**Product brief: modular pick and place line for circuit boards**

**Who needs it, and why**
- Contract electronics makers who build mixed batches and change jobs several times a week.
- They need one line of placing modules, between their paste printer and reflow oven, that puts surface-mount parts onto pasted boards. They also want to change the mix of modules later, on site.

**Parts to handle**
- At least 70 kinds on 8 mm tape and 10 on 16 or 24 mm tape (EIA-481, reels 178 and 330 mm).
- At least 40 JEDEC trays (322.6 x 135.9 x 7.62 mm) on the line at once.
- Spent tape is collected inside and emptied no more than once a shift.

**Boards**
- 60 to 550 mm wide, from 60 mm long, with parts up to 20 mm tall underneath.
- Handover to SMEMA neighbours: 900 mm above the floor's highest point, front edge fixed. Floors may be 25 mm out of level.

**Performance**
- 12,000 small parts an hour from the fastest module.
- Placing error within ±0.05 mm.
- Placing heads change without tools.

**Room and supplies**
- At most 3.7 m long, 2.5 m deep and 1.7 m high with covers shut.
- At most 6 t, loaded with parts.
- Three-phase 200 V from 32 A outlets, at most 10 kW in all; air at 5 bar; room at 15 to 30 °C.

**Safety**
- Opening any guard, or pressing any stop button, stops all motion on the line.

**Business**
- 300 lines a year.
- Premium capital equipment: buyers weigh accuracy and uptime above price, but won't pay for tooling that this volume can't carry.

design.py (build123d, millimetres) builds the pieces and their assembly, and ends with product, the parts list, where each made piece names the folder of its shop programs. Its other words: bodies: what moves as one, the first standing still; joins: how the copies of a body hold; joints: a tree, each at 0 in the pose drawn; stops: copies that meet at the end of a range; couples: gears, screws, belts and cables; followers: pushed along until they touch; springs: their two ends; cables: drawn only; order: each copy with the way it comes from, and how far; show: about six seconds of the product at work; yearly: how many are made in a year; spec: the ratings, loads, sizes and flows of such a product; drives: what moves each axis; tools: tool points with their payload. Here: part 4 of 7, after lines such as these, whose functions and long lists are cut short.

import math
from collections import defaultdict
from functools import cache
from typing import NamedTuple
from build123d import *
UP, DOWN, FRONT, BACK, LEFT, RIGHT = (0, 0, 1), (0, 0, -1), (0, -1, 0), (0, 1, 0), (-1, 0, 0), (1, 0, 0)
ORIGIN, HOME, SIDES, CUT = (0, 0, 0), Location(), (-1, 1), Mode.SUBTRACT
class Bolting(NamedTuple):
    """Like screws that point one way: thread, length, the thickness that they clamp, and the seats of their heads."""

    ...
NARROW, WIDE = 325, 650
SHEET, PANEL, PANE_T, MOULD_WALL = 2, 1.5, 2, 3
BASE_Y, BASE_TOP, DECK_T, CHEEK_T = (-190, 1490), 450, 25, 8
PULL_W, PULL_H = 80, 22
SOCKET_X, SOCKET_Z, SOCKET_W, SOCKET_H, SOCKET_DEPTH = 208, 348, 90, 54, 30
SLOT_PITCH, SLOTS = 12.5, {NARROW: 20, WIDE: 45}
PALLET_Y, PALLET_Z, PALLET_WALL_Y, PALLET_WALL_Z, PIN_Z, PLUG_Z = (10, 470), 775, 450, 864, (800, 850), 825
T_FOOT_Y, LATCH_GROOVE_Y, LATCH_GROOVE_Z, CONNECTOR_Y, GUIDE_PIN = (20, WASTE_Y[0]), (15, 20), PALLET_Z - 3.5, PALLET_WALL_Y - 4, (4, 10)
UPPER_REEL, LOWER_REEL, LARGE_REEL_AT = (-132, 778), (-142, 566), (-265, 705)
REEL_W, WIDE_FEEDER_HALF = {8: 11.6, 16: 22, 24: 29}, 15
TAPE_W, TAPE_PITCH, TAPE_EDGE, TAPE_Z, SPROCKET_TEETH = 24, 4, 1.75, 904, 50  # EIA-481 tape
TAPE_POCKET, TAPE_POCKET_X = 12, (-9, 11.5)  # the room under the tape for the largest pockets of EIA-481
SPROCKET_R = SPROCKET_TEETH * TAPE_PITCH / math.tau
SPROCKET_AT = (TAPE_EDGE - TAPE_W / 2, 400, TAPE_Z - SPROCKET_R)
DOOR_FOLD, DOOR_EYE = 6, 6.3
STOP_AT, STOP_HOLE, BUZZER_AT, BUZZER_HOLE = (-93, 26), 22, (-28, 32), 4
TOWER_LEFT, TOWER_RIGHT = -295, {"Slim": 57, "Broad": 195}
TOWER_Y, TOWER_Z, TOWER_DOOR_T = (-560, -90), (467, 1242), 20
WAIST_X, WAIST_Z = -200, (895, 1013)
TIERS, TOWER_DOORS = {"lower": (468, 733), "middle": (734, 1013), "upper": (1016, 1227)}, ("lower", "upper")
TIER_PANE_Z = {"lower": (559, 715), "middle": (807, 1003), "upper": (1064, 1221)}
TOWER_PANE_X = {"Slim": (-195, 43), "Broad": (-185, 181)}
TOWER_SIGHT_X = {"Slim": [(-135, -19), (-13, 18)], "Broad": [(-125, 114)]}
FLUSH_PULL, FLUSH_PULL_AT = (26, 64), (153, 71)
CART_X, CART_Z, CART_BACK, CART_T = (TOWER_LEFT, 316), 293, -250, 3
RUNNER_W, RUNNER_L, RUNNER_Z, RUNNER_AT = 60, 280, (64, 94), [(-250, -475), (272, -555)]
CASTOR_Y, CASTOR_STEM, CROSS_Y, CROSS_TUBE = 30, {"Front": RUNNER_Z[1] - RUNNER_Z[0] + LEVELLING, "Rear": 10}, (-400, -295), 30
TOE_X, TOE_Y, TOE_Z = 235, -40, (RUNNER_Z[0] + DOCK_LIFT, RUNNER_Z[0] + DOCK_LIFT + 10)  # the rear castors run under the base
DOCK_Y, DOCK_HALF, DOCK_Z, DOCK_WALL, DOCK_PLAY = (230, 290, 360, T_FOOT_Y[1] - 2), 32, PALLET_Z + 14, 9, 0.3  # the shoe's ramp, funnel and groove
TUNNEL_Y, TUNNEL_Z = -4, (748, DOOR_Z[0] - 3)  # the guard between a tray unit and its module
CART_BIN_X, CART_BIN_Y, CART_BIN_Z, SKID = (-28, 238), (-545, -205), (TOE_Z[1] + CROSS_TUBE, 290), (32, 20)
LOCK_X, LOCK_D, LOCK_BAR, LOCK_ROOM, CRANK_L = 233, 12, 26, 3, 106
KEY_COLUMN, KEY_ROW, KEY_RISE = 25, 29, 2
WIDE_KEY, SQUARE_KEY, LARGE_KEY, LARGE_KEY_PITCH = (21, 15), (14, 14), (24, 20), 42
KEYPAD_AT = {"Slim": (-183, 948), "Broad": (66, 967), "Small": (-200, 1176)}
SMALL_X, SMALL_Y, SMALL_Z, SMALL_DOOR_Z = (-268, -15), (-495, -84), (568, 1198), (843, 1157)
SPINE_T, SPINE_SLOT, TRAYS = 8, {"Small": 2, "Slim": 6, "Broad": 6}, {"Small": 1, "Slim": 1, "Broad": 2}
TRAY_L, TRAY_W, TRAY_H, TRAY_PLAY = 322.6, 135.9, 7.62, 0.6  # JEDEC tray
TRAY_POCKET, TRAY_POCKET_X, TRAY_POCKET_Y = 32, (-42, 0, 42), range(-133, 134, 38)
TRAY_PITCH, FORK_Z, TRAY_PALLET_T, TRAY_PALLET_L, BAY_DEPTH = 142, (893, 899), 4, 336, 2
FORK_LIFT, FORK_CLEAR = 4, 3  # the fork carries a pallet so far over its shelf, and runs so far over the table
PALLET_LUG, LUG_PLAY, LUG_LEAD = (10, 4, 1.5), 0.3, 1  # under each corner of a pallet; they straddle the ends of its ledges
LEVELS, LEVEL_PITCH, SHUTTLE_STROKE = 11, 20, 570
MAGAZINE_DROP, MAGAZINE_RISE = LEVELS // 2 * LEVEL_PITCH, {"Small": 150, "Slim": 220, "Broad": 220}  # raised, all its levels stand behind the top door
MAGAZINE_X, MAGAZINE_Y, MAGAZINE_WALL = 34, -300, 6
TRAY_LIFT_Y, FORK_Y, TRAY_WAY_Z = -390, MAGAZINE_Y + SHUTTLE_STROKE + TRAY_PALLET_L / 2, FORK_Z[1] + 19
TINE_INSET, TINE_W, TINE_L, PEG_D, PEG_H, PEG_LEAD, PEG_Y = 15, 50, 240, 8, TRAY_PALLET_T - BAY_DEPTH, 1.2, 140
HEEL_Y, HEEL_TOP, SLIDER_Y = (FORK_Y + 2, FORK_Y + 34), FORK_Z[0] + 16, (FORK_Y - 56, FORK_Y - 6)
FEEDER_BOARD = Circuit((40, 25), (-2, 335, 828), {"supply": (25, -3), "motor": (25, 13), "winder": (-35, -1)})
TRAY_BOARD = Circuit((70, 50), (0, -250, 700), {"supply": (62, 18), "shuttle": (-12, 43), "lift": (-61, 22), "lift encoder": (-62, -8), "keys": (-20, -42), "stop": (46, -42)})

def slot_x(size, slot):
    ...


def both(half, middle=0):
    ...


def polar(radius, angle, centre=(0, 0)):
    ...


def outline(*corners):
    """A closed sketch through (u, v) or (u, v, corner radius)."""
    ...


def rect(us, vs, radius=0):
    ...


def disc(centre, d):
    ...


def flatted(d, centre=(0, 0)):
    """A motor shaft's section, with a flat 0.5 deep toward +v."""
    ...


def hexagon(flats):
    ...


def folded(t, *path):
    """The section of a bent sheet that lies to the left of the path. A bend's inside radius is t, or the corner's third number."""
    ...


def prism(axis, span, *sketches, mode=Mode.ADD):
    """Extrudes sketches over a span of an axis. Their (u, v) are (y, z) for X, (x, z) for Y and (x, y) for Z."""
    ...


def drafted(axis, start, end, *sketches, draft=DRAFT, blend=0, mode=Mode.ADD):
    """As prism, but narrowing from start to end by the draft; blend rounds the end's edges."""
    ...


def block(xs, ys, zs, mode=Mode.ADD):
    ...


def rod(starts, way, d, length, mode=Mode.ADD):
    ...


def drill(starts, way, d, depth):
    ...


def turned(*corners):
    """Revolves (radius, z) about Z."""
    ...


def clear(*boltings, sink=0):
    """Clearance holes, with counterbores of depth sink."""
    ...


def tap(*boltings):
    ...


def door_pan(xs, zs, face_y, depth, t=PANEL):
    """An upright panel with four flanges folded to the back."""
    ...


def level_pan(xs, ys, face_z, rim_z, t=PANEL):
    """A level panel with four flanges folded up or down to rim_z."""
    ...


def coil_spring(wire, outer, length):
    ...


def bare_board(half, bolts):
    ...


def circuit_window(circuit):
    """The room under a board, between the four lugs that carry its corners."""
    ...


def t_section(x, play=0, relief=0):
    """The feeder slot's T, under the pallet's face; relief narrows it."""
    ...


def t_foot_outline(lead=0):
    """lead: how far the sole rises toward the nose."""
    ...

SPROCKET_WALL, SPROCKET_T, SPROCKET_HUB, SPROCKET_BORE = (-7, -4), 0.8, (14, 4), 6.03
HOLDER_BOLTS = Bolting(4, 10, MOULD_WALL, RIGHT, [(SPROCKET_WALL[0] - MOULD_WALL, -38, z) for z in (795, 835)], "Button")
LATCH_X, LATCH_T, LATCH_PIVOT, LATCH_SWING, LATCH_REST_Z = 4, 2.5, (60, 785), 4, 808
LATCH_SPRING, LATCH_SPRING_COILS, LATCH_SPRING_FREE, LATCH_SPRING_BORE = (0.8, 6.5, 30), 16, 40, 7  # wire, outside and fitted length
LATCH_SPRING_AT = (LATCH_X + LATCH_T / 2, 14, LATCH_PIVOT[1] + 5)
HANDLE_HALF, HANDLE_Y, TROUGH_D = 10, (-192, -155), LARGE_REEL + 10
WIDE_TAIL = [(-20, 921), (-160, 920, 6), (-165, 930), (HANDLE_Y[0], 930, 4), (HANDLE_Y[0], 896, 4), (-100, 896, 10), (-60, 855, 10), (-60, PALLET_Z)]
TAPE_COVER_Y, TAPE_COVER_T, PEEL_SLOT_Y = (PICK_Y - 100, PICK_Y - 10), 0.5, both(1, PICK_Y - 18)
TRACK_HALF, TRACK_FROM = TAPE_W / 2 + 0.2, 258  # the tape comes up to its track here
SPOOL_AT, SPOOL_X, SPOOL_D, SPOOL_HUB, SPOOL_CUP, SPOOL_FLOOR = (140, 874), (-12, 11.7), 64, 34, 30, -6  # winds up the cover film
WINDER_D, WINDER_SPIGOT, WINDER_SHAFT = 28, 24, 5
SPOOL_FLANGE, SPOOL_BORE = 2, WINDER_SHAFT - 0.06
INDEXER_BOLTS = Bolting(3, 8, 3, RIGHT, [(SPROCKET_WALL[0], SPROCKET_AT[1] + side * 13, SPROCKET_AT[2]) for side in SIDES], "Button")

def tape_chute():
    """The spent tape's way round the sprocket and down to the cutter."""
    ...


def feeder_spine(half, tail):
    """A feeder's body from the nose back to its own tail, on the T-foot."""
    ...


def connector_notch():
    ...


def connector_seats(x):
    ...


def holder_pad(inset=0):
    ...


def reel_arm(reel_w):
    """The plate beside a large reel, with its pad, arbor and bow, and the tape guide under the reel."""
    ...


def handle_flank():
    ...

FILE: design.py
def feeder_pockets():
    """Outline, open side and floor of each pocket in the feeder's body."""
    half, track, (_, y, z), nose = WIDE_FEEDER_HALF, both(TRACK_HALF), SPROCKET_AT, PALLET_WALL_Y + 10
    latch_room = [(-70, LATCH_REST_Z), (-27, LATCH_REST_Z), (10, 764), (72, 764), (72, 802), (7, 802), (-14, 828.5), (-70, 828.5)]
    board_ys, board_zs = (both(size + 1, middle) for size, middle in zip(FEEDER_BOARD.half, FEEDER_BOARD.seat[1:]))
    leads = [(board_ys[1] - 10, PLUG_Z - 6), (nose, PLUG_Z - 6), (nose, PLUG_Z + 6), (y + 6, PLUG_Z + 6), (y + 6, z), (y - 6, z), (y - 6, PLUG_Z + 21), (board_ys[1] - 10, PLUG_Z + 21)]
    way_in = [(-110, 868, 3), (50, 850, 50), (110, 817, 65), (175, 817, 65), (TRACK_FROM, TAPE_Z, 40), (TRACK_FROM + 30, TAPE_Z, 3), (TRACK_FROM + 30, TAPE_Z + 15, 3),
              (TRACK_FROM - 7, TAPE_Z + 15, 3), (168, 832, 50), (114, 832, 50), (55, 865, 65), (-110, 883, 3)]
    spool_y, spool_z = SPOOL_AT
    return {
        "tape's way in, under the spool": (outline(*way_in), LEFT, track[1]),
        "tape track": (rect(track, (TRACK_FROM, y + 3), 3), UP, TAPE_Z),
        "room for the parts": (rect(TAPE_POCKET_X, (TRACK_FROM - 16, y + 3), 3), UP, TAPE_Z - TAPE_POCKET),
        "film spool": (disc(SPOOL_AT, SPOOL_D + 4), LEFT, track[1]),
        "film's way": (outline((spool_y, spool_z + 8, 3), (TRACK_FROM - 10, TAPE_Z - 5, 3), (TRACK_FROM - 10, TAPE_Z + 10, 3), (spool_y, TAPE_Z + 10, 3)), LEFT, track[1]),
        "tape's way out": (tape_chute(), LEFT, track[1]),
        "sprocket": (disc((y, z), 2 * SPROCKET_R + 6), LEFT, SPROCKET_WALL[0]),
        "reel holder": (rect((-70, -16), (PALLET_Z - 10, 850), 6), LEFT, SPROCKET_WALL[0]),
        "motor": (disc((y, z), 36.5), RIGHT, SPROCKET_WALL[1]),
        "motor's shaft": (disc((y, z), 8), RIGHT, -half),
        "board": (rect(board_ys, board_zs, 4), RIGHT, FEEDER_BOARD.seat[0]),
        "board's underside": (circuit_window(FEEDER_BOARD), RIGHT, FEEDER_BOARD.seat[0] - 4),
        "leads": (outline(*[(*at, 4) for at in leads]), RIGHT, FEEDER_BOARD.seat[0]),
        "handle's left flank": (handle_flank(), LEFT, -HANDLE_HALF),
        "handle's right flank": (handle_flank(), RIGHT, HANDLE_HALF),
        "connector": (connector_notch(), RIGHT, -half),
        "latch": (outline(*[(*at, 4) for at in latch_room]), RIGHT, LATCH_X),
        "window": (outline((90, 785, 9), (280, 785, 9), (280, 880, 9), (252, 880, 9), (182, 807, 9), (90, 807, 9)), RIGHT, -half)}


def make_feeder_body():
    """Tape track 24, with the sprocket under its line of holes. The tape is laid in from the left."""
    half = WIDE_FEEDER_HALF
    with BuildPart() as part:
        feeder_spine(half, WIDE_TAIL)
        for sketch, side, floor in feeder_pockets().values():
            prism("Z" if side == UP else "X", (floor, floor + sum(side) * 2 * half), sketch, mode=CUT)
        drill(connector_seats(0), FRONT, *GUIDE_PIN)
        drill([(LATCH_X, *LATCH_PIVOT)], LEFT, 5, 2 * half)
        drill([(half, *SPOOL_AT)], LEFT, WINDER_SPIGOT, half)
        drill([LATCH_SPRING_AT[:2] + (PALLET_Z,)], UP, LATCH_SPRING_BORE, latch_spring_depth())
        clear(INDEXER_BOLTS)
        tap(HOLDER_BOLTS, FEEDER_BOARD.bolts.at(FEEDER_BOARD.place))
    return part.part


def latch_spring_depth():
    return LATCH_SPRING_AT[2] + LATCH_SPRING[2] - PALLET_Z


def make_latch_spring():
    return coil_spring(*LATCH_SPRING)


def make_feeder_board():
    """Indexes the tape on the module's call"""
    return bare_board(FEEDER_BOARD.half, FEEDER_BOARD.bolts)


def make_feeder_latch():
    """Its tooth rides up the pallet's edge and springs into the groove; a finger under the handle lifts it"""
    (y, z), low, rest, groove = LATCH_PIVOT, PALLET_Z + 3, LATCH_REST_Z, LATCH_GROOVE_Y[0]
    tooth = [(groove + 8, low), (groove + 2, PALLET_Z - 2), (groove + 0.7, PALLET_Z - 2), (groove - 0.5, low)]
    with BuildPart() as part:
        prism("X", (0, LATCH_T), outline((y + 8, z + 7, 6), (y + 8, low, 6), *tooth, (0, low, 10), (-25, rest, 5), (-78, rest, 20), (-118, 852, 10), (-142, 856, 3),
                                         (-141, 864, 3), (-113, 861, 15), (-73, rest + 12, 10), (-19, rest + 12, 15), (5, z + 7, 5)) - disc(LATCH_PIVOT, DOOR_EYE))
        block((0, LATCH_T), both(LATCH_SPRING_BORE / 2 + 0.5, LATCH_SPRING_AT[1]), (LATCH_SPRING_AT[2], z + 7), CUT)
    return part.part


def make_tape_cover():
    """Clips over the track and keeps the tape down. The cover film is peeled back through its slot, and runs over it to the spool"""
    half, top, t = WIDE_FEEDER_HALF, TAPE_Z + 1, TAPE_COVER_T
    with BuildPart() as part:
        prism("Y", TAPE_COVER_Y, folded(t, (0.1 - half, top - 12), (-half - t, top), (half + t, top), (half - 0.1, top - 12)))
        prism("Z", (top, top + t), rect((TAPE_POCKET_X[0] - 1, TRACK_HALF), PEEL_SLOT_Y, 0.5), mode=CUT)
    return part.part


def make_film_spool():
    """A cup over the winder. It is pulled off to strip the film"""
    left, right = SPOOL_X
    with BuildPart() as part:
        turned((0, left), (SPOOL_D / 2, left), (SPOOL_D / 2, left + SPOOL_FLANGE), (SPOOL_HUB / 2, left + SPOOL_FLANGE), (SPOOL_HUB / 2, right), (SPOOL_CUP / 2, right), (SPOOL_CUP / 2, SPOOL_FLOOR), (0, SPOOL_FLOOR))
        prism("Z", SPOOL_X, flatted(SPOOL_BORE), mode=CUT)
    return part.part


def make_film_winder_case():
    face = SPOOL_FLOOR + 1
    with BuildPart() as part:
        prism("Z", (face, TRACK_HALF), disc((0, 0), WINDER_D))
        prism("Z", (TRACK_HALF, WIDE_FEEDER_HALF), disc((0, 0), WINDER_SPIGOT + 0.04))
        prism("Z", (WIDE_FEEDER_HALF, WIDE_FEEDER_HALF + 2.5), rect(both(5), both(4), 1))
        drill([(0, 0, face)], UP, WINDER_SHAFT + 0.05, 12)
    return part.part


def make_film_winder_shaft():
    with BuildPart() as part:
        prism("Z", (SPOOL_X[0], SPOOL_FLOOR), flatted(WINDER_SHAFT))
        prism("Z", (SPOOL_FLOOR, SPOOL_FLOOR + 13), disc((0, 0), WINDER_SHAFT))
    return part.part

def make_reel_holder():
    """Cored out from behind."""
    back = -WIDE_FEEDER_HALF - MOULD_WALL
    with BuildPart() as part:
        add(reel_arm(REEL_W[TAPE_W]))
        drafted("X", back, SPROCKET_WALL[0] - MOULD_WALL, holder_pad(MOULD_WALL), mode=CUT)
        drafted("X", back, back + REEL_W[TAPE_W] + 3, disc(LARGE_REEL_AT, 7.5), mode=CUT)
        clear(HOLDER_BOLTS)
    return part.part


def sprocket_outline():
    pitch = 360 / SPROCKET_TEETH
    return outline(*[polar(SPROCKET_R + rise, pitch * k + turn) for k in range(SPROCKET_TEETH) for rise, turn in ((0, -1.2), (1.2, -0.5), (1.2, 0.5), (0, 1.2))])


def make_sprocket():
    with BuildPart() as part:
        prism("Z", both(SPROCKET_T / 2), sprocket_outline())
        rod([ORIGIN], DOWN, *SPROCKET_HUB)
        prism("Z", both(SPROCKET_HUB[1]), flatted(SPROCKET_BORE), mode=CUT)
    return part.part


def make_indexer_case():
    with BuildPart() as part:
        prism("X", (SPROCKET_WALL[1], WIDE_FEEDER_HALF), disc(SPROCKET_AT[1:], 36))
        prism("X", (SPROCKET_WALL[1], 8), disc(SPROCKET_AT[1:], 6.05), mode=CUT)
        tap(INDEXER_BOLTS)
    return part.part


def make_indexer_shaft():
    with BuildPart() as part:
        prism("X", (SPROCKET_WALL[0], 8), disc(SPROCKET_AT[1:], 6))
        prism("X", (SPROCKET_AT[0] - 4, SPROCKET_WALL[0]), flatted(6, SPROCKET_AT[1:]))
    return part.part


# ---------------------------------------------------------------- carts and tray towers; origin as for a wide module
HINGE_INSET, HINGE_PIN_D, HINGE_SEAT_D = 10, 6, 5.92
CART_FRONT = TOWER_Y[0]
CART_PULL, CART_SEAM_X, CART_SEAM_W, SKIRT_TOP = (105, 238), 139, 1.5, 397
LEG_Y, LEG_W, LEG_NOSE_R, LEG_X = (-510, -210), 40, 12, (-266, RUNNER_AT[1][0] + RUNNER_W / 2 + CART_T)
SMALL_PULLS, FINGER_NOTCH_Z = [(-363, 1013), (-425, 668)], (950, 1050)
SMALL_ROOF_BOLTS = [Bolting(4, 8, PANEL, (-side, 0, 0), [(x + side * PANEL, -290, SMALL_Z[1] - 24)], "Button") for side, x in zip(SIDES, SMALL_X)]
TOWER_STOP, SIGHT_FLOOR = {"Slim": (-112, 990), "Broad": (-172, 966)}, -1.4
RUB_PAD, RUNNER_WALL, CROSS_WALL, LOCK_BUSH = (310, 98, 1), 4, 2, (28, 60)
BUSH_SPIGOT, LOCK_SPRING, LOCK_SPRING_COILS, LOCK_SPRING_FREE = (24, CART_T + 1), (2, 17, 25), 6, 40  # wire, outside and fitted length
BUSH_Y, BUSH_POCKET, LOCK_FLOAT = CART_FRONT + CART_T, LOCK_SPRING[1] + 0.5, 2  # the shaft floats so far each way, which takes up the weldments' scatter
CRANK_Y, CRANK_T, CRANK_HUB, CRANK_BORE = (CART_FRONT - 25, BUSH_Y - BUSH_SPIGOT[1] - LOCK_FLOAT), 12, 18, LOCK_D - 0.03
LOCK_SPRING_Y = (CRANK_Y[1], CRANK_Y[1] + LOCK_SPRING[2])
LOCK_SHOULDER_Y, LOCK_NECK_Y, LOCK_HEAD = BUSH_Y + LOCK_BUSH[1] + LOCK_FLOAT, (BASE_Y[0] + SOCKET_DEPTH - MOULD_WALL - 2 * LOCK_FLOAT, BASE_Y[0] + SOCKET_DEPTH), 10
JAMB_W, CATCH_INSET, CATCH_THREAD = 28, 17, 12
KEY_SETS = {  # the middle and size of each key
    "Amber keys": [(k * KEY_COLUMN, side * KEY_ROW / 2, WIDE_KEY) for k in (1, 2) for side in SIDES],
    "Green keys": [(3 * KEY_COLUMN, side * KEY_ROW / 2, WIDE_KEY) for side in SIDES],
    "Slim white keys": [(0, side * rows * KEY_ROW, key) for rows, key in ((0.5, WIDE_KEY), (1.5, SQUARE_KEY)) for side in SIDES],
    "Broad white keys": [(k * KEY_COLUMN, side * KEY_ROW / 2, key) for k, key in ((0, WIDE_KEY), (4, SQUARE_KEY)) for side in SIDES],
    "Amber key pair": [(k * LARGE_KEY_PITCH, 0, LARGE_KEY) for k in (0, 1)],
    "Green key": [(2 * LARGE_KEY_PITCH, 0, LARGE_KEY)]}
KEYPADS = {"Small": ["Amber key pair", "Green key"], **{kind: ["Amber keys", "Green keys", f"{kind} white keys"] for kind in TOWER_RIGHT}}
KEY_BACK_T = 4
CROSS_X, CROSS_Z = (RUNNER_AT[0][0] + RUNNER_W / 2, RUNNER_AT[1][0] - RUNNER_W / 2), TOE_Z[1] + CROSS_TUBE / 2


def roof_bolts(kind):
    """The roofs' screws are tapped straight into the sides, in place of weld nuts"""
    seats = [(TOWER_RIGHT[kind] - 12, y, TOWER_Z[1]) for y in range(-470, -200, 85)]
    return Bolting(4, 8, PANEL, DOWN, [*seats, (TOWER_LEFT + 12, -320, TOWER_Z[1])], "Button")


def make_cart_deck():
    (left, right), top = CART_X, TOWER_Z[0]
    with BuildPart() as part:
        prism("Y", (CART_FRONT + 7, CART_BACK), folded(CART_T, (right, CART_Z), (right, top, 5), (left, top), (left, CART_Z)))
        prism("X", (left + 7, right - 9), folded(CART_T, (TOWER_Y[1] + SHEET, top), (CART_FRONT, top), (CART_FRONT, CART_Z)))
        block(CART_X, (CART_FRONT, CART_FRONT + CART_T), (CART_Z, top - 9))
        rivets = [disc(at, 6) for at in ((-249, 385), (125, 385), (167, 385), (153, 312), (-222, 305))]
        prism("Y", (CART_FRONT, CART_FRONT + CART_T), disc((LOCK_X, SOCKET_Z), BUSH_SPIGOT[0] + 0.2), rect(both(CART_SEAM_W / 2, CART_SEAM_X), (CART_Z, SKIRT_TOP)), *rivets, mode=CUT)
        fillet(part.edges().filter_by(Axis.Z).group_by(Axis.Y)[-1].sort_by(Axis.X)[-1], 25)
        drill([(TOWER_LEFT + HINGE_INSET, CART_FRONT + HINGE_INSET, top)], DOWN, HINGE_SEAT_D, CART_T)
    return part.part


def cart_leg(side):
    """A channel that stands on a runner; its outer face is x = 0."""
    (front, back), low = LEG_Y, RUNNER_Z[1]
    with BuildPart() as part:
        prism("Z", (low, TOWER_Z[0] - CART_T), folded(CART_T, *[(-side * LEG_W, front), (0, front, LEG_NOSE_R), (0, back), (-side * LEG_W, back)][::side]))
        if side > 0:
            prism("X", (-CART_T, 0), outline((front + 25, low), (-360, 66, 60), (-250, 42, 20), (back - 7, 46, 8), (back - 7, low)))
    return part.part


def make_left_cart_leg():
    return cart_leg(-1)


def make_right_cart_leg():
    return cart_leg(1)


def make_cart_runner():
    with BuildPart() as part:
        prism("Y", (0, RUNNER_L), rect(both(RUNNER_W / 2), RUNNER_Z, RUNNER_WALL + 1))
        prism("Y", (0, RUNNER_L), rect(both(RUNNER_W / 2 - RUNNER_WALL), (RUNNER_Z[0] + RUNNER_WALL, RUNNER_Z[1] - RUNNER_WALL), 1), mode=CUT)
        prism("Z", RUNNER_Z, disc((0, CASTOR_Y), 12), mode=CUT)
    return part.part


def make_cart_cross_tube():
    half = CROSS_TUBE / 2
    with BuildPart() as part:
        prism("X", CROSS_X, rect(both(half), both(half, CROSS_Z), CROSS_WALL + 1))
        prism("X", CROSS_X, rect(both(half - CROSS_WALL), both(half - CROSS_WALL, CROSS_Z), 1), mode=CUT)
    return part.part


def make_cart_skirt():
    left, right, face = -212, -32, CART_FRONT - SHEET
    with BuildPart() as part:
        prism("Z", (126, CART_Z - 2), folded(SHEET, (left, -480), (left, face), (right, face), (right, -480)))
        block((left + 4.5, right - 4.5), (face, CART_FRONT), (CART_Z - 2, SKIRT_TOP))
        drill([(x, face, 385) for x in (-180, -45)], BACK, 6, SHEET)
    return part.part


def make_cart_toe_plate():
    front, tip = CROSS_Y[0] + 5, TOE_Y + 28
    flank = [(TOE_X - 20, front, 5), (TOE_X - 20, TOE_Y - 130, 30), (TOE_X + 28, TOE_Y - 50, 30), (TOE_X + 28, tip, 20), (TOE_X - 28, tip, 20), (80, CROSS_Y[1] + 25, 30)]
    with BuildPart() as part:
        prism("Z", TOE_Z, outline(*flank, *[(-x, y, radius) for x, y, radius in flank[::-1]]))
        prism("Z", TOE_Z, *[disc((side * TOE_X, TOE_Y), 12) for side in SIDES], mode=CUT)
    return part.part


def cart_bin_form(t=0):
    (left, right), (front, back), (low, top), (w, h) = CART_BIN_X, CART_BIN_Y, CART_BIN_Z, SKID
    with BuildPart(mode=Mode.PRIVATE) as form:
        drafted("Z", top, low + t, rect((left + t, right - t), (front + t, back - t), 9 - t))
        prism("Y", CART_BIN_Y, outline((left + w - t, low + t), (right - w + t, low + t), (right - w - 8 + t, low + h + t, 3 + t), (left + w + 8 - t, low + h + t, 3 + t)), mode=CUT)
    return form.part


def hand_hole():
    return rect(both(PULL_W / 2, CART_PULL[0]), both(PULL_H / 2, CART_PULL[1]), 3)


def make_cart_bin():
    """A moulded tote on two skids."""
    with BuildPart() as part:
        add(cart_bin_form())
        add(cart_bin_form(MOULD_WALL), mode=CUT)
        prism("Y", both(10, CART_BIN_Y[0]), hand_hole(), mode=CUT)
    return part.part


def make_castor_fork(stem):
    top = RUNNER_Z[0]
    with BuildPart() as part:
        prism("X", both(19), outline((-14, top - 8), (22, top - 8), (18, 36), (42, 22), (40, 18), (10, 26), (-16, 12, 8), (-28, 28, 8)))
        block(both(16), (-40, 50), (0, top - 12), CUT)
        prism("X", both(19), disc((-15, 25), 8))
        rod([(0, 0, top)], DOWN, 44, 9)
        rod([(0, 0, top)], UP, 12, stem)
    return part.part


def make_castor_wheel():
    with BuildPart() as part:
        turned((4.05, -15), (25, -15, 4), (25, 15, 4), (4.05, 15))
    return part.part


def make_castor_nut():
    with BuildPart() as part:
        turned((6, 0), (9, 0), (11, 1.6), (11, 9.2), (9, 10.8), (6, 10.8))
        prism("Z", (0, 10.8), hexagon(18), mode=Mode.INTERSECT)
    return part.part


def make_lock_bush():
    """The spring in its pocket pushes the crank out, and so draws the cart home by the T-head."""
    (across, length), (spigot, proud), bore = LOCK_BUSH, BUSH_SPIGOT, LOCK_D + 0.2
    with BuildPart() as part:
        turned((bore / 2, -proud), (spigot / 2, -proud), (spigot / 2, 0), (across / 2, 0), (across / 2, length), (bore / 2, length))
        prism("Z", (-proud, LOCK_SPRING_Y[1] - BUSH_Y), disc((0, 0), BUSH_POCKET), mode=CUT)
    return part.part


def make_lock_spring():
    return coil_spring(*LOCK_SPRING)


def make_lock_shaft():
    """Knurled where the crank is pressed on. A push and a quarter turn set its T-head across the slot of the base's dock socket"""
    head = (LOCK_NECK_Y[1], LOCK_NECK_Y[1] + LOCK_HEAD)
    with BuildPart() as part:
        prism("Z", head, disc((0, 0), LOCK_BAR) & rect(both(LOCK_D / 2), both(LOCK_BAR)))
        prism("Z", (LOCK_SHOULDER_Y, LOCK_NECK_Y[0]), disc((0, 0), LOCK_BAR))
        prism("Z", LOCK_NECK_Y, disc((0, 0), LOCK_D - 1))
        prism("Z", (CRANK_Y[1], LOCK_SHOULDER_Y), disc((0, 0), LOCK_D))
        prism("Z", CRANK_Y, flatted(LOCK_D))
    return part.part


def crank_outline():
    flank = [(16, -CRANK_HUB, 6), (16, CRANK_HUB), (13, CRANK_HUB + 6, 8), (13, CRANK_L + 12, 8)]
    return outline(*flank, *[(-x, *rest) for x, *rest in flank[::-1]])


def make_lock_crank():
    with BuildPart() as part:
        prism("Z", CRANK_Y, crank_outline() - flatted(CRANK_BORE) - disc((0, CRANK_L), 6))
        block(both(20), (CRANK_HUB, 2 * CRANK_L), (CRANK_Y[0] + CRANK_T, CRANK_Y[1]), CUT)
    return part.part


def make_crank_grip():
    with BuildPart() as part:
        turned((0, -10), (3, -10), (3, 0), (8, 0), (10, 42, 3), (5, 42), (5, 36), (0, 36))
    return part.part


def jamb(x, y, zs):
    """Folds the front edge of a right side in behind a door, for its catch"""
    low, top = zs[0] + 7, zs[1] - 3
    block((x - SHEET, x), (y, y + 6), (low - SHEET, top + SHEET), CUT)
    prism("Z", (low, top), folded(SHEET, (x - JAMB_W, y), (x, y), (x, y + 6)))
    drill([catch_seat(x, y, zs)], BACK, CATCH_THREAD, SHEET)


def catch_seat(x, y, zs):
    return x - CATCH_INSET, y, sum(zs) / 2


def make_door_catch():
    with BuildPart() as part:
        prism("Z", (-14, TOWER_DOOR_T - PANEL), disc((0, 0), CATCH_THREAD))
        prism("Z", (0, 4), hexagon(17))
    return part.part


def make_tower_right_side():
    """Its outer face is x = 0."""
    low, top, front = TOWER_Z[0], TOWER_Z[1] - PANEL, TOWER_Y[0] + TOWER_DOOR_T
    holes = [disc(at, 6) for at in [*[(-472, z) for z in (510, 746, 881, 1016, 1191)], (-430, 1092), (-400, 1092), (-400, 1016), (-228, 1016), (-228, 1191)]]
    with BuildPart() as part:
        prism("Y", (front, TOWER_Y[1]), folded(SHEET, (-22, low), (0, low), (0, top), (-22, top)))
        for tier in TOWER_DOORS:
            jamb(0, front, TIERS[tier])
        tap(roof_bolts("Slim").at(Pos(-TOWER_RIGHT["Slim"], 0, 0)))
        prism("X", (-SHEET, 0), rect((-526, -506), (1065, 1195), 4), *holes, mode=CUT)
    return part.part


def make_tower_left_side():
    x, low, top = TOWER_LEFT, TOWER_Z[0], TOWER_Z[1] - PANEL
    waist = [(WAIST_X, WAIST_Z[1]), (WAIST_X, WAIST_Z[0])]
    front = TOWER_Y[0] + TOWER_DOOR_T + 5
    with BuildPart() as part:
        prism("Y", (front, TOWER_Y[1]), folded(SHEET, (x + 22, top), (x, top), (x, WAIST_Z[1]), *waist, (x, WAIST_Z[0]), (x, low), (x + 22, low)))
        prism("Y", (TOWER_Y[0] + PANEL, front), folded(SHEET, (x + 4.5, WAIST_Z[1]), *waist, (x + 4.5, WAIST_Z[0])))
        drill([(x + HINGE_INSET, TOWER_Y[0] + HINGE_INSET, WAIST_Z[1])], UP, HINGE_SEAT_D, SHEET)
        tap(roof_bolts("Slim"))
    return part.part


def tower_back(kind):
    back = (TOWER_Y[1], TOWER_Y[1] + SHEET)
    with BuildPart() as part:
        block((TOWER_LEFT, TOWER_RIGHT[kind]), back, (TOWER_Z[0], TOWER_Z[1] - 4))
        block((TOWER_LEFT, WAIST_X), back, (TUNNEL_Z[1], WAIST_Z[1]), CUT)
        prism("Y", back, outline((-215, 765), (TOWER_RIGHT[kind] - 35, 765), (TOWER_RIGHT[kind] - 35, TRAY_WAY_Z), (-193.5, TRAY_WAY_Z), (-193.5, 874), (-215, 874)), mode=CUT)
    return part.part


def tower_roof(kind):
    xs, top = (TOWER_LEFT - PANEL, TOWER_RIGHT[kind] + PANEL), TOWER_Z[1]
    with BuildPart() as part:
        level_pan(xs, (TOWER_Y[0], TOWER_Y[1] + SHEET + PANEL), top, top - 32)
        block(xs, (TOWER_Y[0], TOWER_Y[0] + TOWER_DOOR_T + 5), (top - 32, TIERS["upper"][1] + 1), CUT)
        drill([(TOWER_LEFT + HINGE_INSET, TOWER_Y[0] + HINGE_INSET, top)], DOWN, HINGE_PIN_D, PANEL)
        clear(roof_bolts(kind))
    return part.part


def pull_outline(pane_z=0, grow=0):
    (w, h), (x, z) = FLUSH_PULL, FLUSH_PULL_AT
    return rect(both(w / 2 + grow, x), both(h / 2 + grow, pane_z + z), 4)


def make_flush_pull():
    with BuildPart() as part:
        prism("Y", (-2, 14), pull_outline())
        prism("Y", (-3.5, -2), pull_outline(grow=6))
        prism("Y", (-3.5, 12), pull_outline(grow=-2), mode=CUT)
    return part.part


def key_outlines(name, grow=0, at=(0, 0)):
    return [rect(both(w / 2 + grow, at[0] + x), both(h / 2 + grow, at[1] + z), 2.5) for x, z, (w, h) in KEY_SETS[name]]


def key_holes(kind):
    return [hole for name in KEYPADS[kind] for hole in key_outlines(name, 0.3, KEYPAD_AT[kind])]


def make_key_set(name):
    """Keys that stand through the panel, on a carrier whose face is y = 0. Where other keys lie between, it passes under them."""
    xs, zs, sizes = zip(*KEY_SETS[name])
    (w, h), skin = max(sizes), PANEL + PANE_T * (name not in KEYPADS["Small"])
    low = min(zs) - h / 2 - (10 if max(xs) - min(xs) > 2 * KEY_COLUMN else 2)
    with BuildPart() as part:
        prism("Y", (-skin - KEY_RISE, 0), *key_outlines(name))
        prism("Y", (0, KEY_BACK_T), *[rect(both(w / 2 + 1.5, x), (low, max(zs) + h / 2 + 2)) for x in set(xs)])
        block((min(xs), max(xs) + 1), (0, KEY_BACK_T), (low, low + 6))
    return part.part


def tower_front(kind, tier):
    """The lower and upper doors, and the fixed keypad panel between them."""
    (low, top), y = TIER_PANE_Z[tier], TOWER_Y[0]
    with BuildPart() as part:
        door_pan((TOWER_LEFT, TOWER_RIGHT[kind]), TIERS[tier], y, TOWER_DOOR_T)
        if tier == "middle":
            block((TOWER_LEFT, WAIST_X), (y, y + PANEL), (WAIST_Z[0], TIERS[tier][1]), CUT)
            block((TOWER_LEFT, WAIST_X + 4), (y + PANEL, y + TOWER_DOOR_T), (WAIST_Z[0], TIERS[tier][1]), CUT)
            block((TOWER_LEFT, WAIST_X + 4), (y, y + PANEL), (TIERS[tier][1] - 2.2 * PANEL, TIERS[tier][1]), CUT)
            prism("Y", (y, y + PANEL), sight_field(kind), disc(TOWER_STOP[kind], STOP_HOLE), *key_holes(kind), mode=CUT)
        else:
            prism("Y", (y, y + PANEL), *[rect(xs, (low + 12, top - 12), 3) for xs in TOWER_SIGHT_X[kind]], *[pull_outline(low)] * (kind == "Broad"), mode=CUT)
        prism("Z", TIERS[tier], disc((TOWER_LEFT + HINGE_INSET, y + HINGE_INSET), HINGE_PIN_D + 0.2 * (tier != "middle")), mode=CUT)
    return part.part


def tower_pane_outline(kind):
    pane = rect(TOWER_PANE_X[kind], (0, TIER_PANE_Z["lower"][1] - TIER_PANE_Z["lower"][0]), 10)
    return pane - pull_outline() if kind == "Broad" else pane


def tower_pane(kind):
    with BuildPart() as part:
        prism("Y", (-PANE_T, 0), tower_pane_outline(kind))
    return part.part


def keypad_pane_outline(kind):
    left, right = TOWER_PANE_X[kind]
    return rect((left - 3, right + 3), TIER_PANE_Z["middle"], 10) - disc(TOWER_STOP[kind], STOP_HOLE) - key_holes(kind)


def sight_field(kind):
    left, right = TOWER_PANE_X[kind]
    return rect((left + 65, right - 62), (865, 920), 4)


def keypad_pane(kind):
    with BuildPart() as part:
        prism("Y", (-PANE_T, 0), keypad_pane_outline(kind))
        prism("Y", (-PANE_T, SIGHT_FLOOR), sight_field(kind), mode=CUT)
    return part.part


def hinge_pin(length):
    with BuildPart() as part:
        turned((0, 0), (HINGE_PIN_D / 2 - 0.5, 0), (HINGE_PIN_D / 2, 0.5), (HINGE_PIN_D / 2, length), (0, length))
    return part.part


PIN_SPAN = {"Lower": (TOWER_Z[0] - CART_T - 1, TIERS["middle"][0] + 4), "Upper": (WAIST_Z[1] - 1, TOWER_Z[1]), "Small": (SMALL_DOOR_Z[0] - 5, SMALL_Z[1])}


def make_hinge_pin(kind):
    return hinge_pin(PIN_SPAN[kind][1] - PIN_SPAN[kind][0])


def make_rub_pad():
    """Keeps the reels off the tower's paint."""
    with BuildPart() as part:
        prism("X", (0, RUB_PAD[2]), rect((0, RUB_PAD[0]), (0, RUB_PAD[1]), 3))
    return part.part


# ---------------------------------------------------------------- small tray unit
def make_small_unit_wrap():
    (front, back), ledge = SMALL_Y, SMALL_DOOR_Z[0] - 1
    with BuildPart() as part:
        prism("X", (SMALL_X[0] + SHEET, SMALL_X[1] - SHEET), folded(CART_T, (front + 22, ledge), (front, ledge), (front, SMALL_Z[0], 37), (back, SMALL_Z[0]), (back, 755)))
        drill([(SMALL_X[0] + HINGE_INSET, front + HINGE_INSET, ledge)], DOWN, HINGE_SEAT_D, CART_T)
    return part.part


def grip_outline(y, z, grow=0):
    w, h = 46 + grow, 35 + grow
    return outline((y - w, z + h, 3), (y - w, z - 8, 6), (y - 22, z - h, 6), (y + w, z - h, 6), (y + w, z + h, 3))


def small_unit_side(pulls, rebate):
    (front, back), (low, top) = SMALL_Y, SMALL_Z
    with BuildPart() as part:
        prism("X", (0, SHEET), outline((front, low, 40), (back, low, 6), (back, top - 4), (front + rebate, top - 4), (front + rebate, SMALL_DOOR_Z[0] - 1), (front, SMALL_DOOR_Z[0] - 1)))
        holes = [disc(at, 8) for at in ((-397, 1120), (-102, 1120), (-397, 757))]
        prism("X", (0, SHEET), disc(SMALL_ROOF_BOLTS[0].seats[0][1:], 4), *holes, *[grip_outline(*at) for at in pulls], mode=CUT)
    return part.part


def make_small_unit_left_side():
    return small_unit_side([], TOWER_DOOR_T + 5)


def make_small_unit_right_side():
    with BuildPart() as part:
        add(small_unit_side(SMALL_PULLS, TOWER_DOOR_T))
        jamb(SHEET, SMALL_Y[0] + TOWER_DOOR_T, SMALL_DOOR_Z)
    return part.part


def make_carrying_grip():
    with BuildPart() as part:
        prism("X", (-20, 0), grip_outline(0, 0))
        prism("X", (0, 1.5), grip_outline(0, 0, 3))
        prism("X", (-18, 1.5), grip_outline(0, 0, -2), mode=CUT)
        block((-4, 1.5), both(45), (6, 16))
    return part.part


def make_small_unit_roof():
    (left, right), (front, back), top = SMALL_X, SMALL_Y, SMALL_Z[1]
    with BuildPart() as part:
        level_pan((left - PANEL, right + PANEL), (front, back + PANEL), top, SMALL_DOOR_Z[1] + 1)
        block((left + 1.8, right - 1.8), (back, back + PANEL), (TUNNEL_Z[1] + 1, top - 10))
        drill([(left + HINGE_INSET, front + HINGE_INSET, top)], DOWN, HINGE_PIN_D, PANEL)
        prism("Y", (front, front + PANEL), *key_holes("Small"), mode=CUT)
        clear(*SMALL_ROOF_BOLTS)
    return part.part


SMALL_PANE = ((-215, -70), (882, 1132))


def make_small_unit_door():
    (left, right), (low, top), y = *SMALL_PANE, SMALL_Y[0]
    with BuildPart() as part:
        door_pan(SMALL_X, SMALL_DOOR_Z, y, TOWER_DOOR_T)
        prism("Y", (y, y + PANEL), rect((left + 12, right - 12), (low + 12, top - 12), 6), mode=CUT)
        prism("X", both(PANEL, SMALL_X[1]), rect((y + 6, y + 2 * TOWER_DOOR_T), FINGER_NOTCH_Z, 2), mode=CUT)
        prism("Z", SMALL_DOOR_Z, disc((SMALL_X[0] + HINGE_INSET, y + HINGE_INSET), HINGE_PIN_D + 0.2), mode=CUT)
    return part.part


def small_pane_outline():
    return rect(*SMALL_PANE, 8)


def make_small_unit_pane():
    with BuildPart() as part:
        prism("Y", (-PANE_T, 0), small_pane_outline())
    return part.part


# ---------------------------------------------------------------- tray mechanism
TRAY_LIFT_BOLTS = Bolting(5, 16, 9, LEFT, [(9, TRAY_LIFT_Y + side * 17, z) for side, z in zip(SIDES, (620, 870))])
HEAD_GROOVE = (9, 2.5)  # in the magazine's wall: the screws' heads lie in it, clear of the pallets
MAGAZINE_BOLTS = Bolting(4, 10, MAGAZINE_WALL - HEAD_GROOVE[1], LEFT,
                         [(MAGAZINE_X + MAGAZINE_WALL - HEAD_GROOVE[1], TRAY_LIFT_Y + side * 17, FORK_Z[1] - FORK_LIFT - 80 + side * LEVEL_PITCH / 2) for side in SIDES], "Button")
SHUTTLE_BOLTS = Bolting(5, 16, SPINE_T, RIGHT, [(-SPINE_T, y, 846) for y in (20, 330)])
FORK_BOLTS = Bolting(6, 20, 9, DOWN, [(13, y, FORK_Z[0] + 9) for y in both(16, sum(SLIDER_Y) / 2)])
DOCK_LOCK = Bolting(6, 25, 0, DOWN, [(-1.5 * SLOT_PITCH, sum(DOCK_Y[2:]) / 2, PALLET_Z + 25)])
OUTRIGGER_SLOT, OUTRIGGER_T, OUTRIGGER_FLOAT = 20, 10, 0.4  # the small unit's second foot only carries: it is so much narrower each side
UNIT_TIE, UNIT_TIE_AT = 20, (330, PALLET_Z + 13)
UNIT_OUT, CATCH_HEEL = 140, 30  # the catch stops the small unit so far out, where the module's door swings clear of it
CATCH_PIVOT = (LATCH_PIVOT[0] + UNIT_OUT, LATCH_PIVOT[1])
TRIGGER_Y, TRIGGER_Z = (-78, -64), TUNNEL_Z[0] - 18  # the end of the latch's tail, which slants down through the tunnel's floor at 45 degrees
TRAY_LIFT_Z, TRAY_LIFT_STROKE, SLIDER_Z = (590, 1094), 350, both(27.5, FORK_Z[1] - FORK_LIFT - 80.5)
TRAY_PALLET_X, MAGAZINE_SPAN = MAGAZINE_X + MAGAZINE_WALL + TRAY_PLAY / 2, both(TRAY_PALLET_L / 2 - PALLET_LUG[1], MAGAZINE_Y)


def tray_pallet_w(trays):
    return trays * TRAY_PITCH + 14


def bay_x(k):
    return TRAY_PALLET_X + 7 + TRAY_PITCH * (k + 0.5)


def level_z(k):
    return FORK_Z[1] - FORK_LIFT + k * LEVEL_PITCH


def spine_outline(foot_z, *sole):
    """sole: the lower edge over the pallet."""
    plate = outline((-440, foot_z), (-130, foot_z), (-130, sole[0][1], 30), *sole, (PALLET_WALL_Y, 868), (-300, 868), (-330, 888), (-440, 888))
    return plate - circuit_window(TRAY_BOARD) - connector_notch()


def tower_spine_outline():
    return spine_outline(TOWER_Z[0], (PALLET_WALL_Y - 30, DOCK_Z), (PALLET_WALL_Y, DOCK_Z + 6))


def small_spine_outline():
    return spine_outline(SMALL_Z[0] + CART_T, (PALLET_WALL_Y, PALLET_Z)) + t_foot_outline(2)


def outrigger_outline():
    low, back = SMALL_Z[0] + CART_T, SMALL_Y[1] - CART_T
    plate = outline((-340, low), (back - 5, low), (back, low + 5), (back, PALLET_Z, 15), (T_FOOT_Y[1], PALLET_Z), (T_FOOT_Y[1], 795, 5), (-40, 868, 30), (-160, 868, 30), (-340, low + 30))
    return plate + t_foot_outline(2) - outline((-290, low + 40, 12), (back - 45, low + 40, 12), (back - 45, 800, 12), (-160, 800, 12))


def foot_necks(x, relief=0):
    """What is milled from a plate's edge, after welding, to leave a T-foot at x."""
    prism("Y", T_FOOT_Y, rect(both(SPINE_T, x), (PALLET_Z - 6, PALLET_Z)) - t_section(x, relief=relief), mode=CUT)


def spine(plate):
    """Carries lift, shuttle and board."""
    with BuildPart() as part:
        prism("X", (-SPINE_T, 0), plate)
        drill(connector_seats(-SPINE_T / 2), FRONT, *GUIDE_PIN)
        tap(TRAY_LIFT_BOLTS, TRAY_BOARD.bolts.at(TRAY_BOARD.place))
        clear(SHUTTLE_BOLTS)
    return part.part


def make_tray_board():
    """Drives lift, brake and shuttle, and reads the keys."""
    return bare_board(TRAY_BOARD.half, TRAY_BOARD.bolts)


def make_tower_spine():
    return spine(tower_spine_outline())


def dock_funnel():
    _, mouth, throat, end = DOCK_Y
    flank = [(DOCK_HALF - 5, mouth - 15), (DOCK_HALF - 5, mouth + 5), ((SPINE_T + DOCK_PLAY) / 2, throat), ((SPINE_T + DOCK_PLAY) / 2, end + 10)]
    return outline(*flank, *[(-x, y) for x, y in flank[::-1]])


def dock_ramp():
    front, mouth, *_ = DOCK_Y
    return [(front, PALLET_Z + 2), (mouth - 10, DOCK_Z)]


def make_dock_shoe():
    """Clamped in a feeder slot. A tower's spine rides up its ramp and through its funnel into line with the connector's holes, if the castors are set within 3 of the base's level"""
    (front, mouth, _, end), top = DOCK_Y, DOCK_Z + DOCK_WALL
    with BuildPart() as part:
        prism("X", both(DOCK_HALF), outline((front, PALLET_Z), *dock_ramp(), (mouth, DOCK_Z), (mouth, top), (end, top), (end, PALLET_Z)))
        prism("Z", (DOCK_Z, top), dock_funnel(), mode=CUT)
        prism("Y", (front, end), t_section(0))
        tap(DOCK_LOCK)
    return part.part


def make_small_unit_spine():
    """Its T-foot runs in a feeder slot."""
    with BuildPart() as part:
        add(spine(small_spine_outline()))
        foot_necks(-SPINE_T / 2)
        prism("X", (-SPINE_T, 0), disc(LATCH_PIVOT, 5), disc(CATCH_PIVOT, 5), mode=CUT)
    return part.part


def make_small_unit_outrigger():
    """A second T-foot, on the far side of the unit's weight."""
    with BuildPart() as part:
        prism("X", both(OUTRIGGER_T / 2), outrigger_outline())
        foot_necks(0, OUTRIGGER_FLOAT)
    return part.part


def unit_tie_span():
    return spine_x("Small"), slot_x(WIDE, OUTRIGGER_SLOT) - OUTRIGGER_T / 2


def make_small_unit_tie():
    """A cross tube that keeps the noses of spine and outrigger at their pitch."""
    section = lambda half, radius: rect(*[both(half, at) for at in UNIT_TIE_AT], radius)
    with BuildPart() as part:
        prism("X", unit_tie_span(), section(UNIT_TIE / 2, CROSS_WALL + 1) - section(UNIT_TIE / 2 - CROSS_WALL, 1))
    return part.part


def trigger_edge(k, z):
    """A point of the latch's tail, on its front edge (0) or its rear one (1)."""
    return TRIGGER_Y[k] + z - TRIGGER_Z, z


def make_small_unit_latch():
    """Its tooth rides up the pallet's edge and falls into the groove; a finger lifts it by its tail, outside the tunnel."""
    (y, z), low, groove = LATCH_PIVOT, PALLET_Z + 3, LATCH_GROOVE_Y[0]
    tooth = [(groove + 8, low), (groove + 2, PALLET_Z - 2), (groove + 0.7, PALLET_Z - 2), (groove + 0.7, low)]
    tail = [(*trigger_edge(1, low), 6), (*trigger_edge(1, TRIGGER_Z), 3), (*trigger_edge(0, TRIGGER_Z), 1.5), (*trigger_edge(0, z + 7), 6)]
    with BuildPart() as part:
        prism("X", (-LATCH_T, 0), outline((y + 8, z + 7, 6), (y + 8, low, 6), *tooth, *tail) - disc(LATCH_PIVOT, DOOR_EYE))
    return part.part


def make_small_unit_catch():
    """Trails on the pallet and drops into its groove as the unit comes out. It is lifted by its tab only once a lift table or slings carry the unit."""
    (y, z), low, face = CATCH_PIVOT, PALLET_Z + 3, LATCH_GROOVE_Y[0] + UNIT_OUT
    heel = (y + CATCH_HEEL, PALLET_Z + CATCH_HEEL * math.tan(math.radians(LATCH_SWING)))
    tooth = [(face + 5, low), (face + 1.3, PALLET_Z), (face, PALLET_Z), (face, low)]
    tab = [(face - 12, low, 3), (face - 12, z + 30, 5), (face + 4, z + 30, 5), (face + 4, z + 7, 6)]
    with BuildPart() as part:
        prism("X", (-LATCH_T, 0), outline((heel[0], z + 7, 6), heel, (y, low), *tooth, *tab) - disc(CATCH_PIVOT, DOOR_EYE))
    return part.part


def trigger_slot():
    """Too narrow for a finger. Its front end stops the lifted latch."""
    face, floor, pivot = spine_x("Small") - SPINE_T, TUNNEL_Z[0], Vector(LATCH_PIVOT)
    lifted = pivot + (Vector(trigger_edge(0, floor)) - pivot).rotate(Axis.Z, -LATCH_SWING)
    front = lifted.X - (lifted.Y - floor) / math.tan(math.radians(45 - LATCH_SWING))
    return rect(both(2, face - LATCH_T / 2), (front, trigger_edge(1, floor + PANEL)[0] + 1.5))


def tray_tunnel(kind):
    """Roof, floor and sides shut the gap between a tray unit and its module; spine, shuttle and trays pass the window in its apron."""
    (low, top), x, relief = TUNNEL_Z, spine_x(kind), 2.2 * PANEL
    left, right, front = (TOWER_LEFT, SMALL_X[1], SMALL_Y[1]) if kind == "Small" else (TOWER_LEFT, TOWER_RIGHT[kind], TOWER_Y[1] + SHEET)
    sill, walls = PALLET_Z - 8, [(right, front), (right, TUNNEL_Y), (left, TUNNEL_Y), (left, front)]
    window = [rect((x - SPINE_T - 1, x + MAGAZINE_X + tray_pallet_w(TRAYS[kind]) + 11), (sill, HEEL_TOP + 4)), rect((x - SPINE_T - 7, x), both(7, PLUG_Z), 3)]
    if kind == "Small":
        walls.append((SMALL_X[0] + SHEET, front))
        window += [rect((x - SPINE_T - 5, x), (PALLET_Z + 3, PLUG_Z)), rect(both(OUTRIGGER_T / 2 + 0.5, slot_x(WIDE, OUTRIGGER_SLOT)), (sill, 870))]
    with BuildPart() as part:
        prism("Z", (low + relief, top - relief), folded(PANEL, *walls))
        prism("X", (left + relief, right - relief), folded(PANEL, (front, low), (TUNNEL_Y, low), (TUNNEL_Y, top), (front, top)))
        prism("Y", (TUNNEL_Y - PANEL, TUNNEL_Y), *window, mode=CUT)
        if kind == "Small":
            prism("Z", (low, low + PANEL), trigger_slot(), mode=CUT)
    return part.part


def tray_table(trays):
    """Catches what drops from a tray; the fork runs clear over it."""
    top = FORK_Z[0] - FORK_CLEAR
    with BuildPart() as part:
        prism("Y", (-108, SLIDER_Y[1]), folded(CART_T, (MAGAZINE_X + tray_pallet_w(trays) + 8, top), (MAGAZINE_X, top), (MAGAZINE_X, 834), (0, 834), (0, 800)))
    return part.part


def magazine_section(trays):
    """A hollow extrusion with a pair of ledges for each pallet."""
    levels, wall = [level_z(k - LEVELS // 2) for k in range(LEVELS)], MAGAZINE_WALL
    left, right, low, top = MAGAZINE_X + wall, MAGAZINE_X + wall + tray_pallet_w(trays) + TRAY_PLAY, levels[0] - 10, levels[-1] + 14
    ledges = [rect(xs, (z - 3, z), 0.5) for xs in ((left - 1, left + 5), (right - 5, right + 1)) for z in levels]
    grooves = [rect((x, left + 1), both(HEAD_GROOVE[0] / 2, z), 0.5) for x, _, z in MAGAZINE_BOLTS.seats]
    return rect((left - wall, right + wall), (low - wall, top + wall), wall + 2) - rect((left, right), (low, top), 2) - grooves + ledges


def magazine(trays):
    with BuildPart() as part:
        prism("Y", MAGAZINE_SPAN, magazine_section(trays))
        clear(MAGAZINE_BOLTS)
    return part.part


def tray_pallet_outline(trays):
    return rect((TRAY_PALLET_X, TRAY_PALLET_X + tray_pallet_w(trays)), both(TRAY_PALLET_L / 2), 5)


def tray_bays(trays):
    """Tray bays for JEDEC trays."""
    return [rect(both((TRAY_W + TRAY_PLAY) / 2, bay_x(k)), both((TRAY_L + TRAY_PLAY) / 2), 2) for k in range(trays)]


def peg_xs(trays):
    return both(tray_pallet_w(trays) / 2 - TINE_INSET - TINE_W / 2, TRAY_PALLET_X + tray_pallet_w(trays) / 2)


def pallet_lugs(trays):
    (w, length, _), end = PALLET_LUG, TRAY_PALLET_L / 2
    return [rect(both(w, x), sorted((side * (end - length + LUG_PLAY), side * (end + w)))) for x in (TRAY_PALLET_X, TRAY_PALLET_X + tray_pallet_w(trays)) for side in SIDES]

def tray_pallet(trays):
    """The lugs under its corners drop over both ends of the magazine's ledges, which locates it for the fork and keeps it in."""
    low, inner = -PALLET_LUG[2], TRAY_PALLET_L / 2 - PALLET_LUG[1] + LUG_PLAY
    with BuildPart() as part:
        prism("Z", (0, TRAY_PALLET_T), tray_pallet_outline(trays))
        prism("Z", (low, 0), *[lug & tray_pallet_outline(trays) for lug in pallet_lugs(trays)])
        prism("X", (0, WIDE), outline(*[(y, low) for y in both(inner + LUG_LEAD)], *[(y, low + LUG_LEAD) for y in both(inner)[::-1]]), mode=CUT)
        drill([(x, PEG_Y, 0) for x in peg_xs(trays)], UP, PEG_D, TRAY_PALLET_T)
        prism("Z", (TRAY_PALLET_T - BAY_DEPTH, TRAY_PALLET_T), *tray_bays(trays), mode=CUT)
    return part.part


def make_jedec_tray():
    with BuildPart() as part:
        prism("Z", (0, TRAY_H), rect(both(TRAY_W / 2), both(315 / 2), 3))
        block(both(46), both(TRAY_L / 2), (2.5, 5))
        prism("Z", (4, TRAY_H), *[rect(both(TRAY_POCKET / 2, x), both(TRAY_POCKET / 2, y)) for x in TRAY_POCKET_X for y in TRAY_POCKET_Y], mode=CUT)
    return part.part


def fork_outline(trays):
    left, right, (root, back) = TRAY_PALLET_X + TINE_INSET, TRAY_PALLET_X + tray_pallet_w(trays) - TINE_INSET, HEEL_Y
    tip = root - TINE_L
    return outline((5, SLIDER_Y[0], 2), (30, SLIDER_Y[0], 2), (30, root, 4), (left, root, 4), (left, tip, 8), (left + TINE_W, tip, 8), (left + TINE_W, root, 8),
                   (right - TINE_W, root, 8), (right - TINE_W, tip, 8), (right, tip, 8), (right, back, 8), (5, back, 8))


def fork_heel():
    """Here the fork keeps its full depth: along the slider, and across behind the pallet."""
    return rect((0, WIDE), (HEEL_Y[0], HEEL_Y[1] + 10)) + rect((0, MAGAZINE_X), (SLIDER_Y[0] - 10, HEEL_Y[1]))


def fork_pegs(trays):
    return [disc((x, FORK_Y - TRAY_PALLET_L / 2 + PEG_Y), PEG_D - 0.3) for x in peg_xs(trays)]


def shuttle_fork(trays):
    """The lift sets a pallet down on its two pegs."""
    with BuildPart() as part:
        prism("Z", FORK_Z, fork_outline(trays))
        prism("Z", (FORK_Z[1], FORK_Z[1] + PEG_H), *fork_pegs(trays))
        chamfer(part.edges().group_by(Axis.Z)[-1], PEG_LEAD)
        prism("Z", (FORK_Z[1], HEEL_TOP), fork_outline(trays) & fork_heel())
        clear(FORK_BOLTS, sink=HEEL_TOP - FORK_BOLTS.seats[0][2])
    return part.part


def make_tray_lift_case():
    low, top = (z - MAGAZINE_DROP - 10 for z in SLIDER_Z)
    with BuildPart() as part:
        block((0, 24), both(26, TRAY_LIFT_Y), TRAY_LIFT_Z)
        prism("Z", (low, top + TRAY_LIFT_STROKE), rect((8, 18), both(10.05, TRAY_LIFT_Y)), rect((18, 24), both(5.05, TRAY_LIFT_Y)), mode=CUT)
        clear(TRAY_LIFT_BOLTS, sink=15)
    return part.part


def make_tray_lift_slider():
    with BuildPart() as part:
        for xs, half in (((8.05, 17.95), 10), ((17, 25), 5), ((24.2, MAGAZINE_X), 26)):
            block(xs, both(half, TRAY_LIFT_Y), SLIDER_Z)
        tap(MAGAZINE_BOLTS)
    return part.part


def make_shuttle_case():
    with BuildPart() as part:
        block((0, 30), (-250, PALLET_WALL_Y - 8), (838, 868))
        prism("Y", (SLIDER_Y[0] - SHUTTLE_STROKE, SLIDER_Y[1]), rect(both(8.05, 15), (854, 863)), rect(both(4.05, 15), (863, 868)), mode=CUT)
        tap(SHUTTLE_BOLTS)
    return part.part


def make_shuttle_slider():
    with BuildPart() as part:
        for half, zs in ((8, (854.05, 862.95)), (4, (862, 869)), (10, (868.2, FORK_Z[0]))):
            block(both(half, 15), SLIDER_Y, zs)
        tap(FORK_BOLTS)
    return part.part
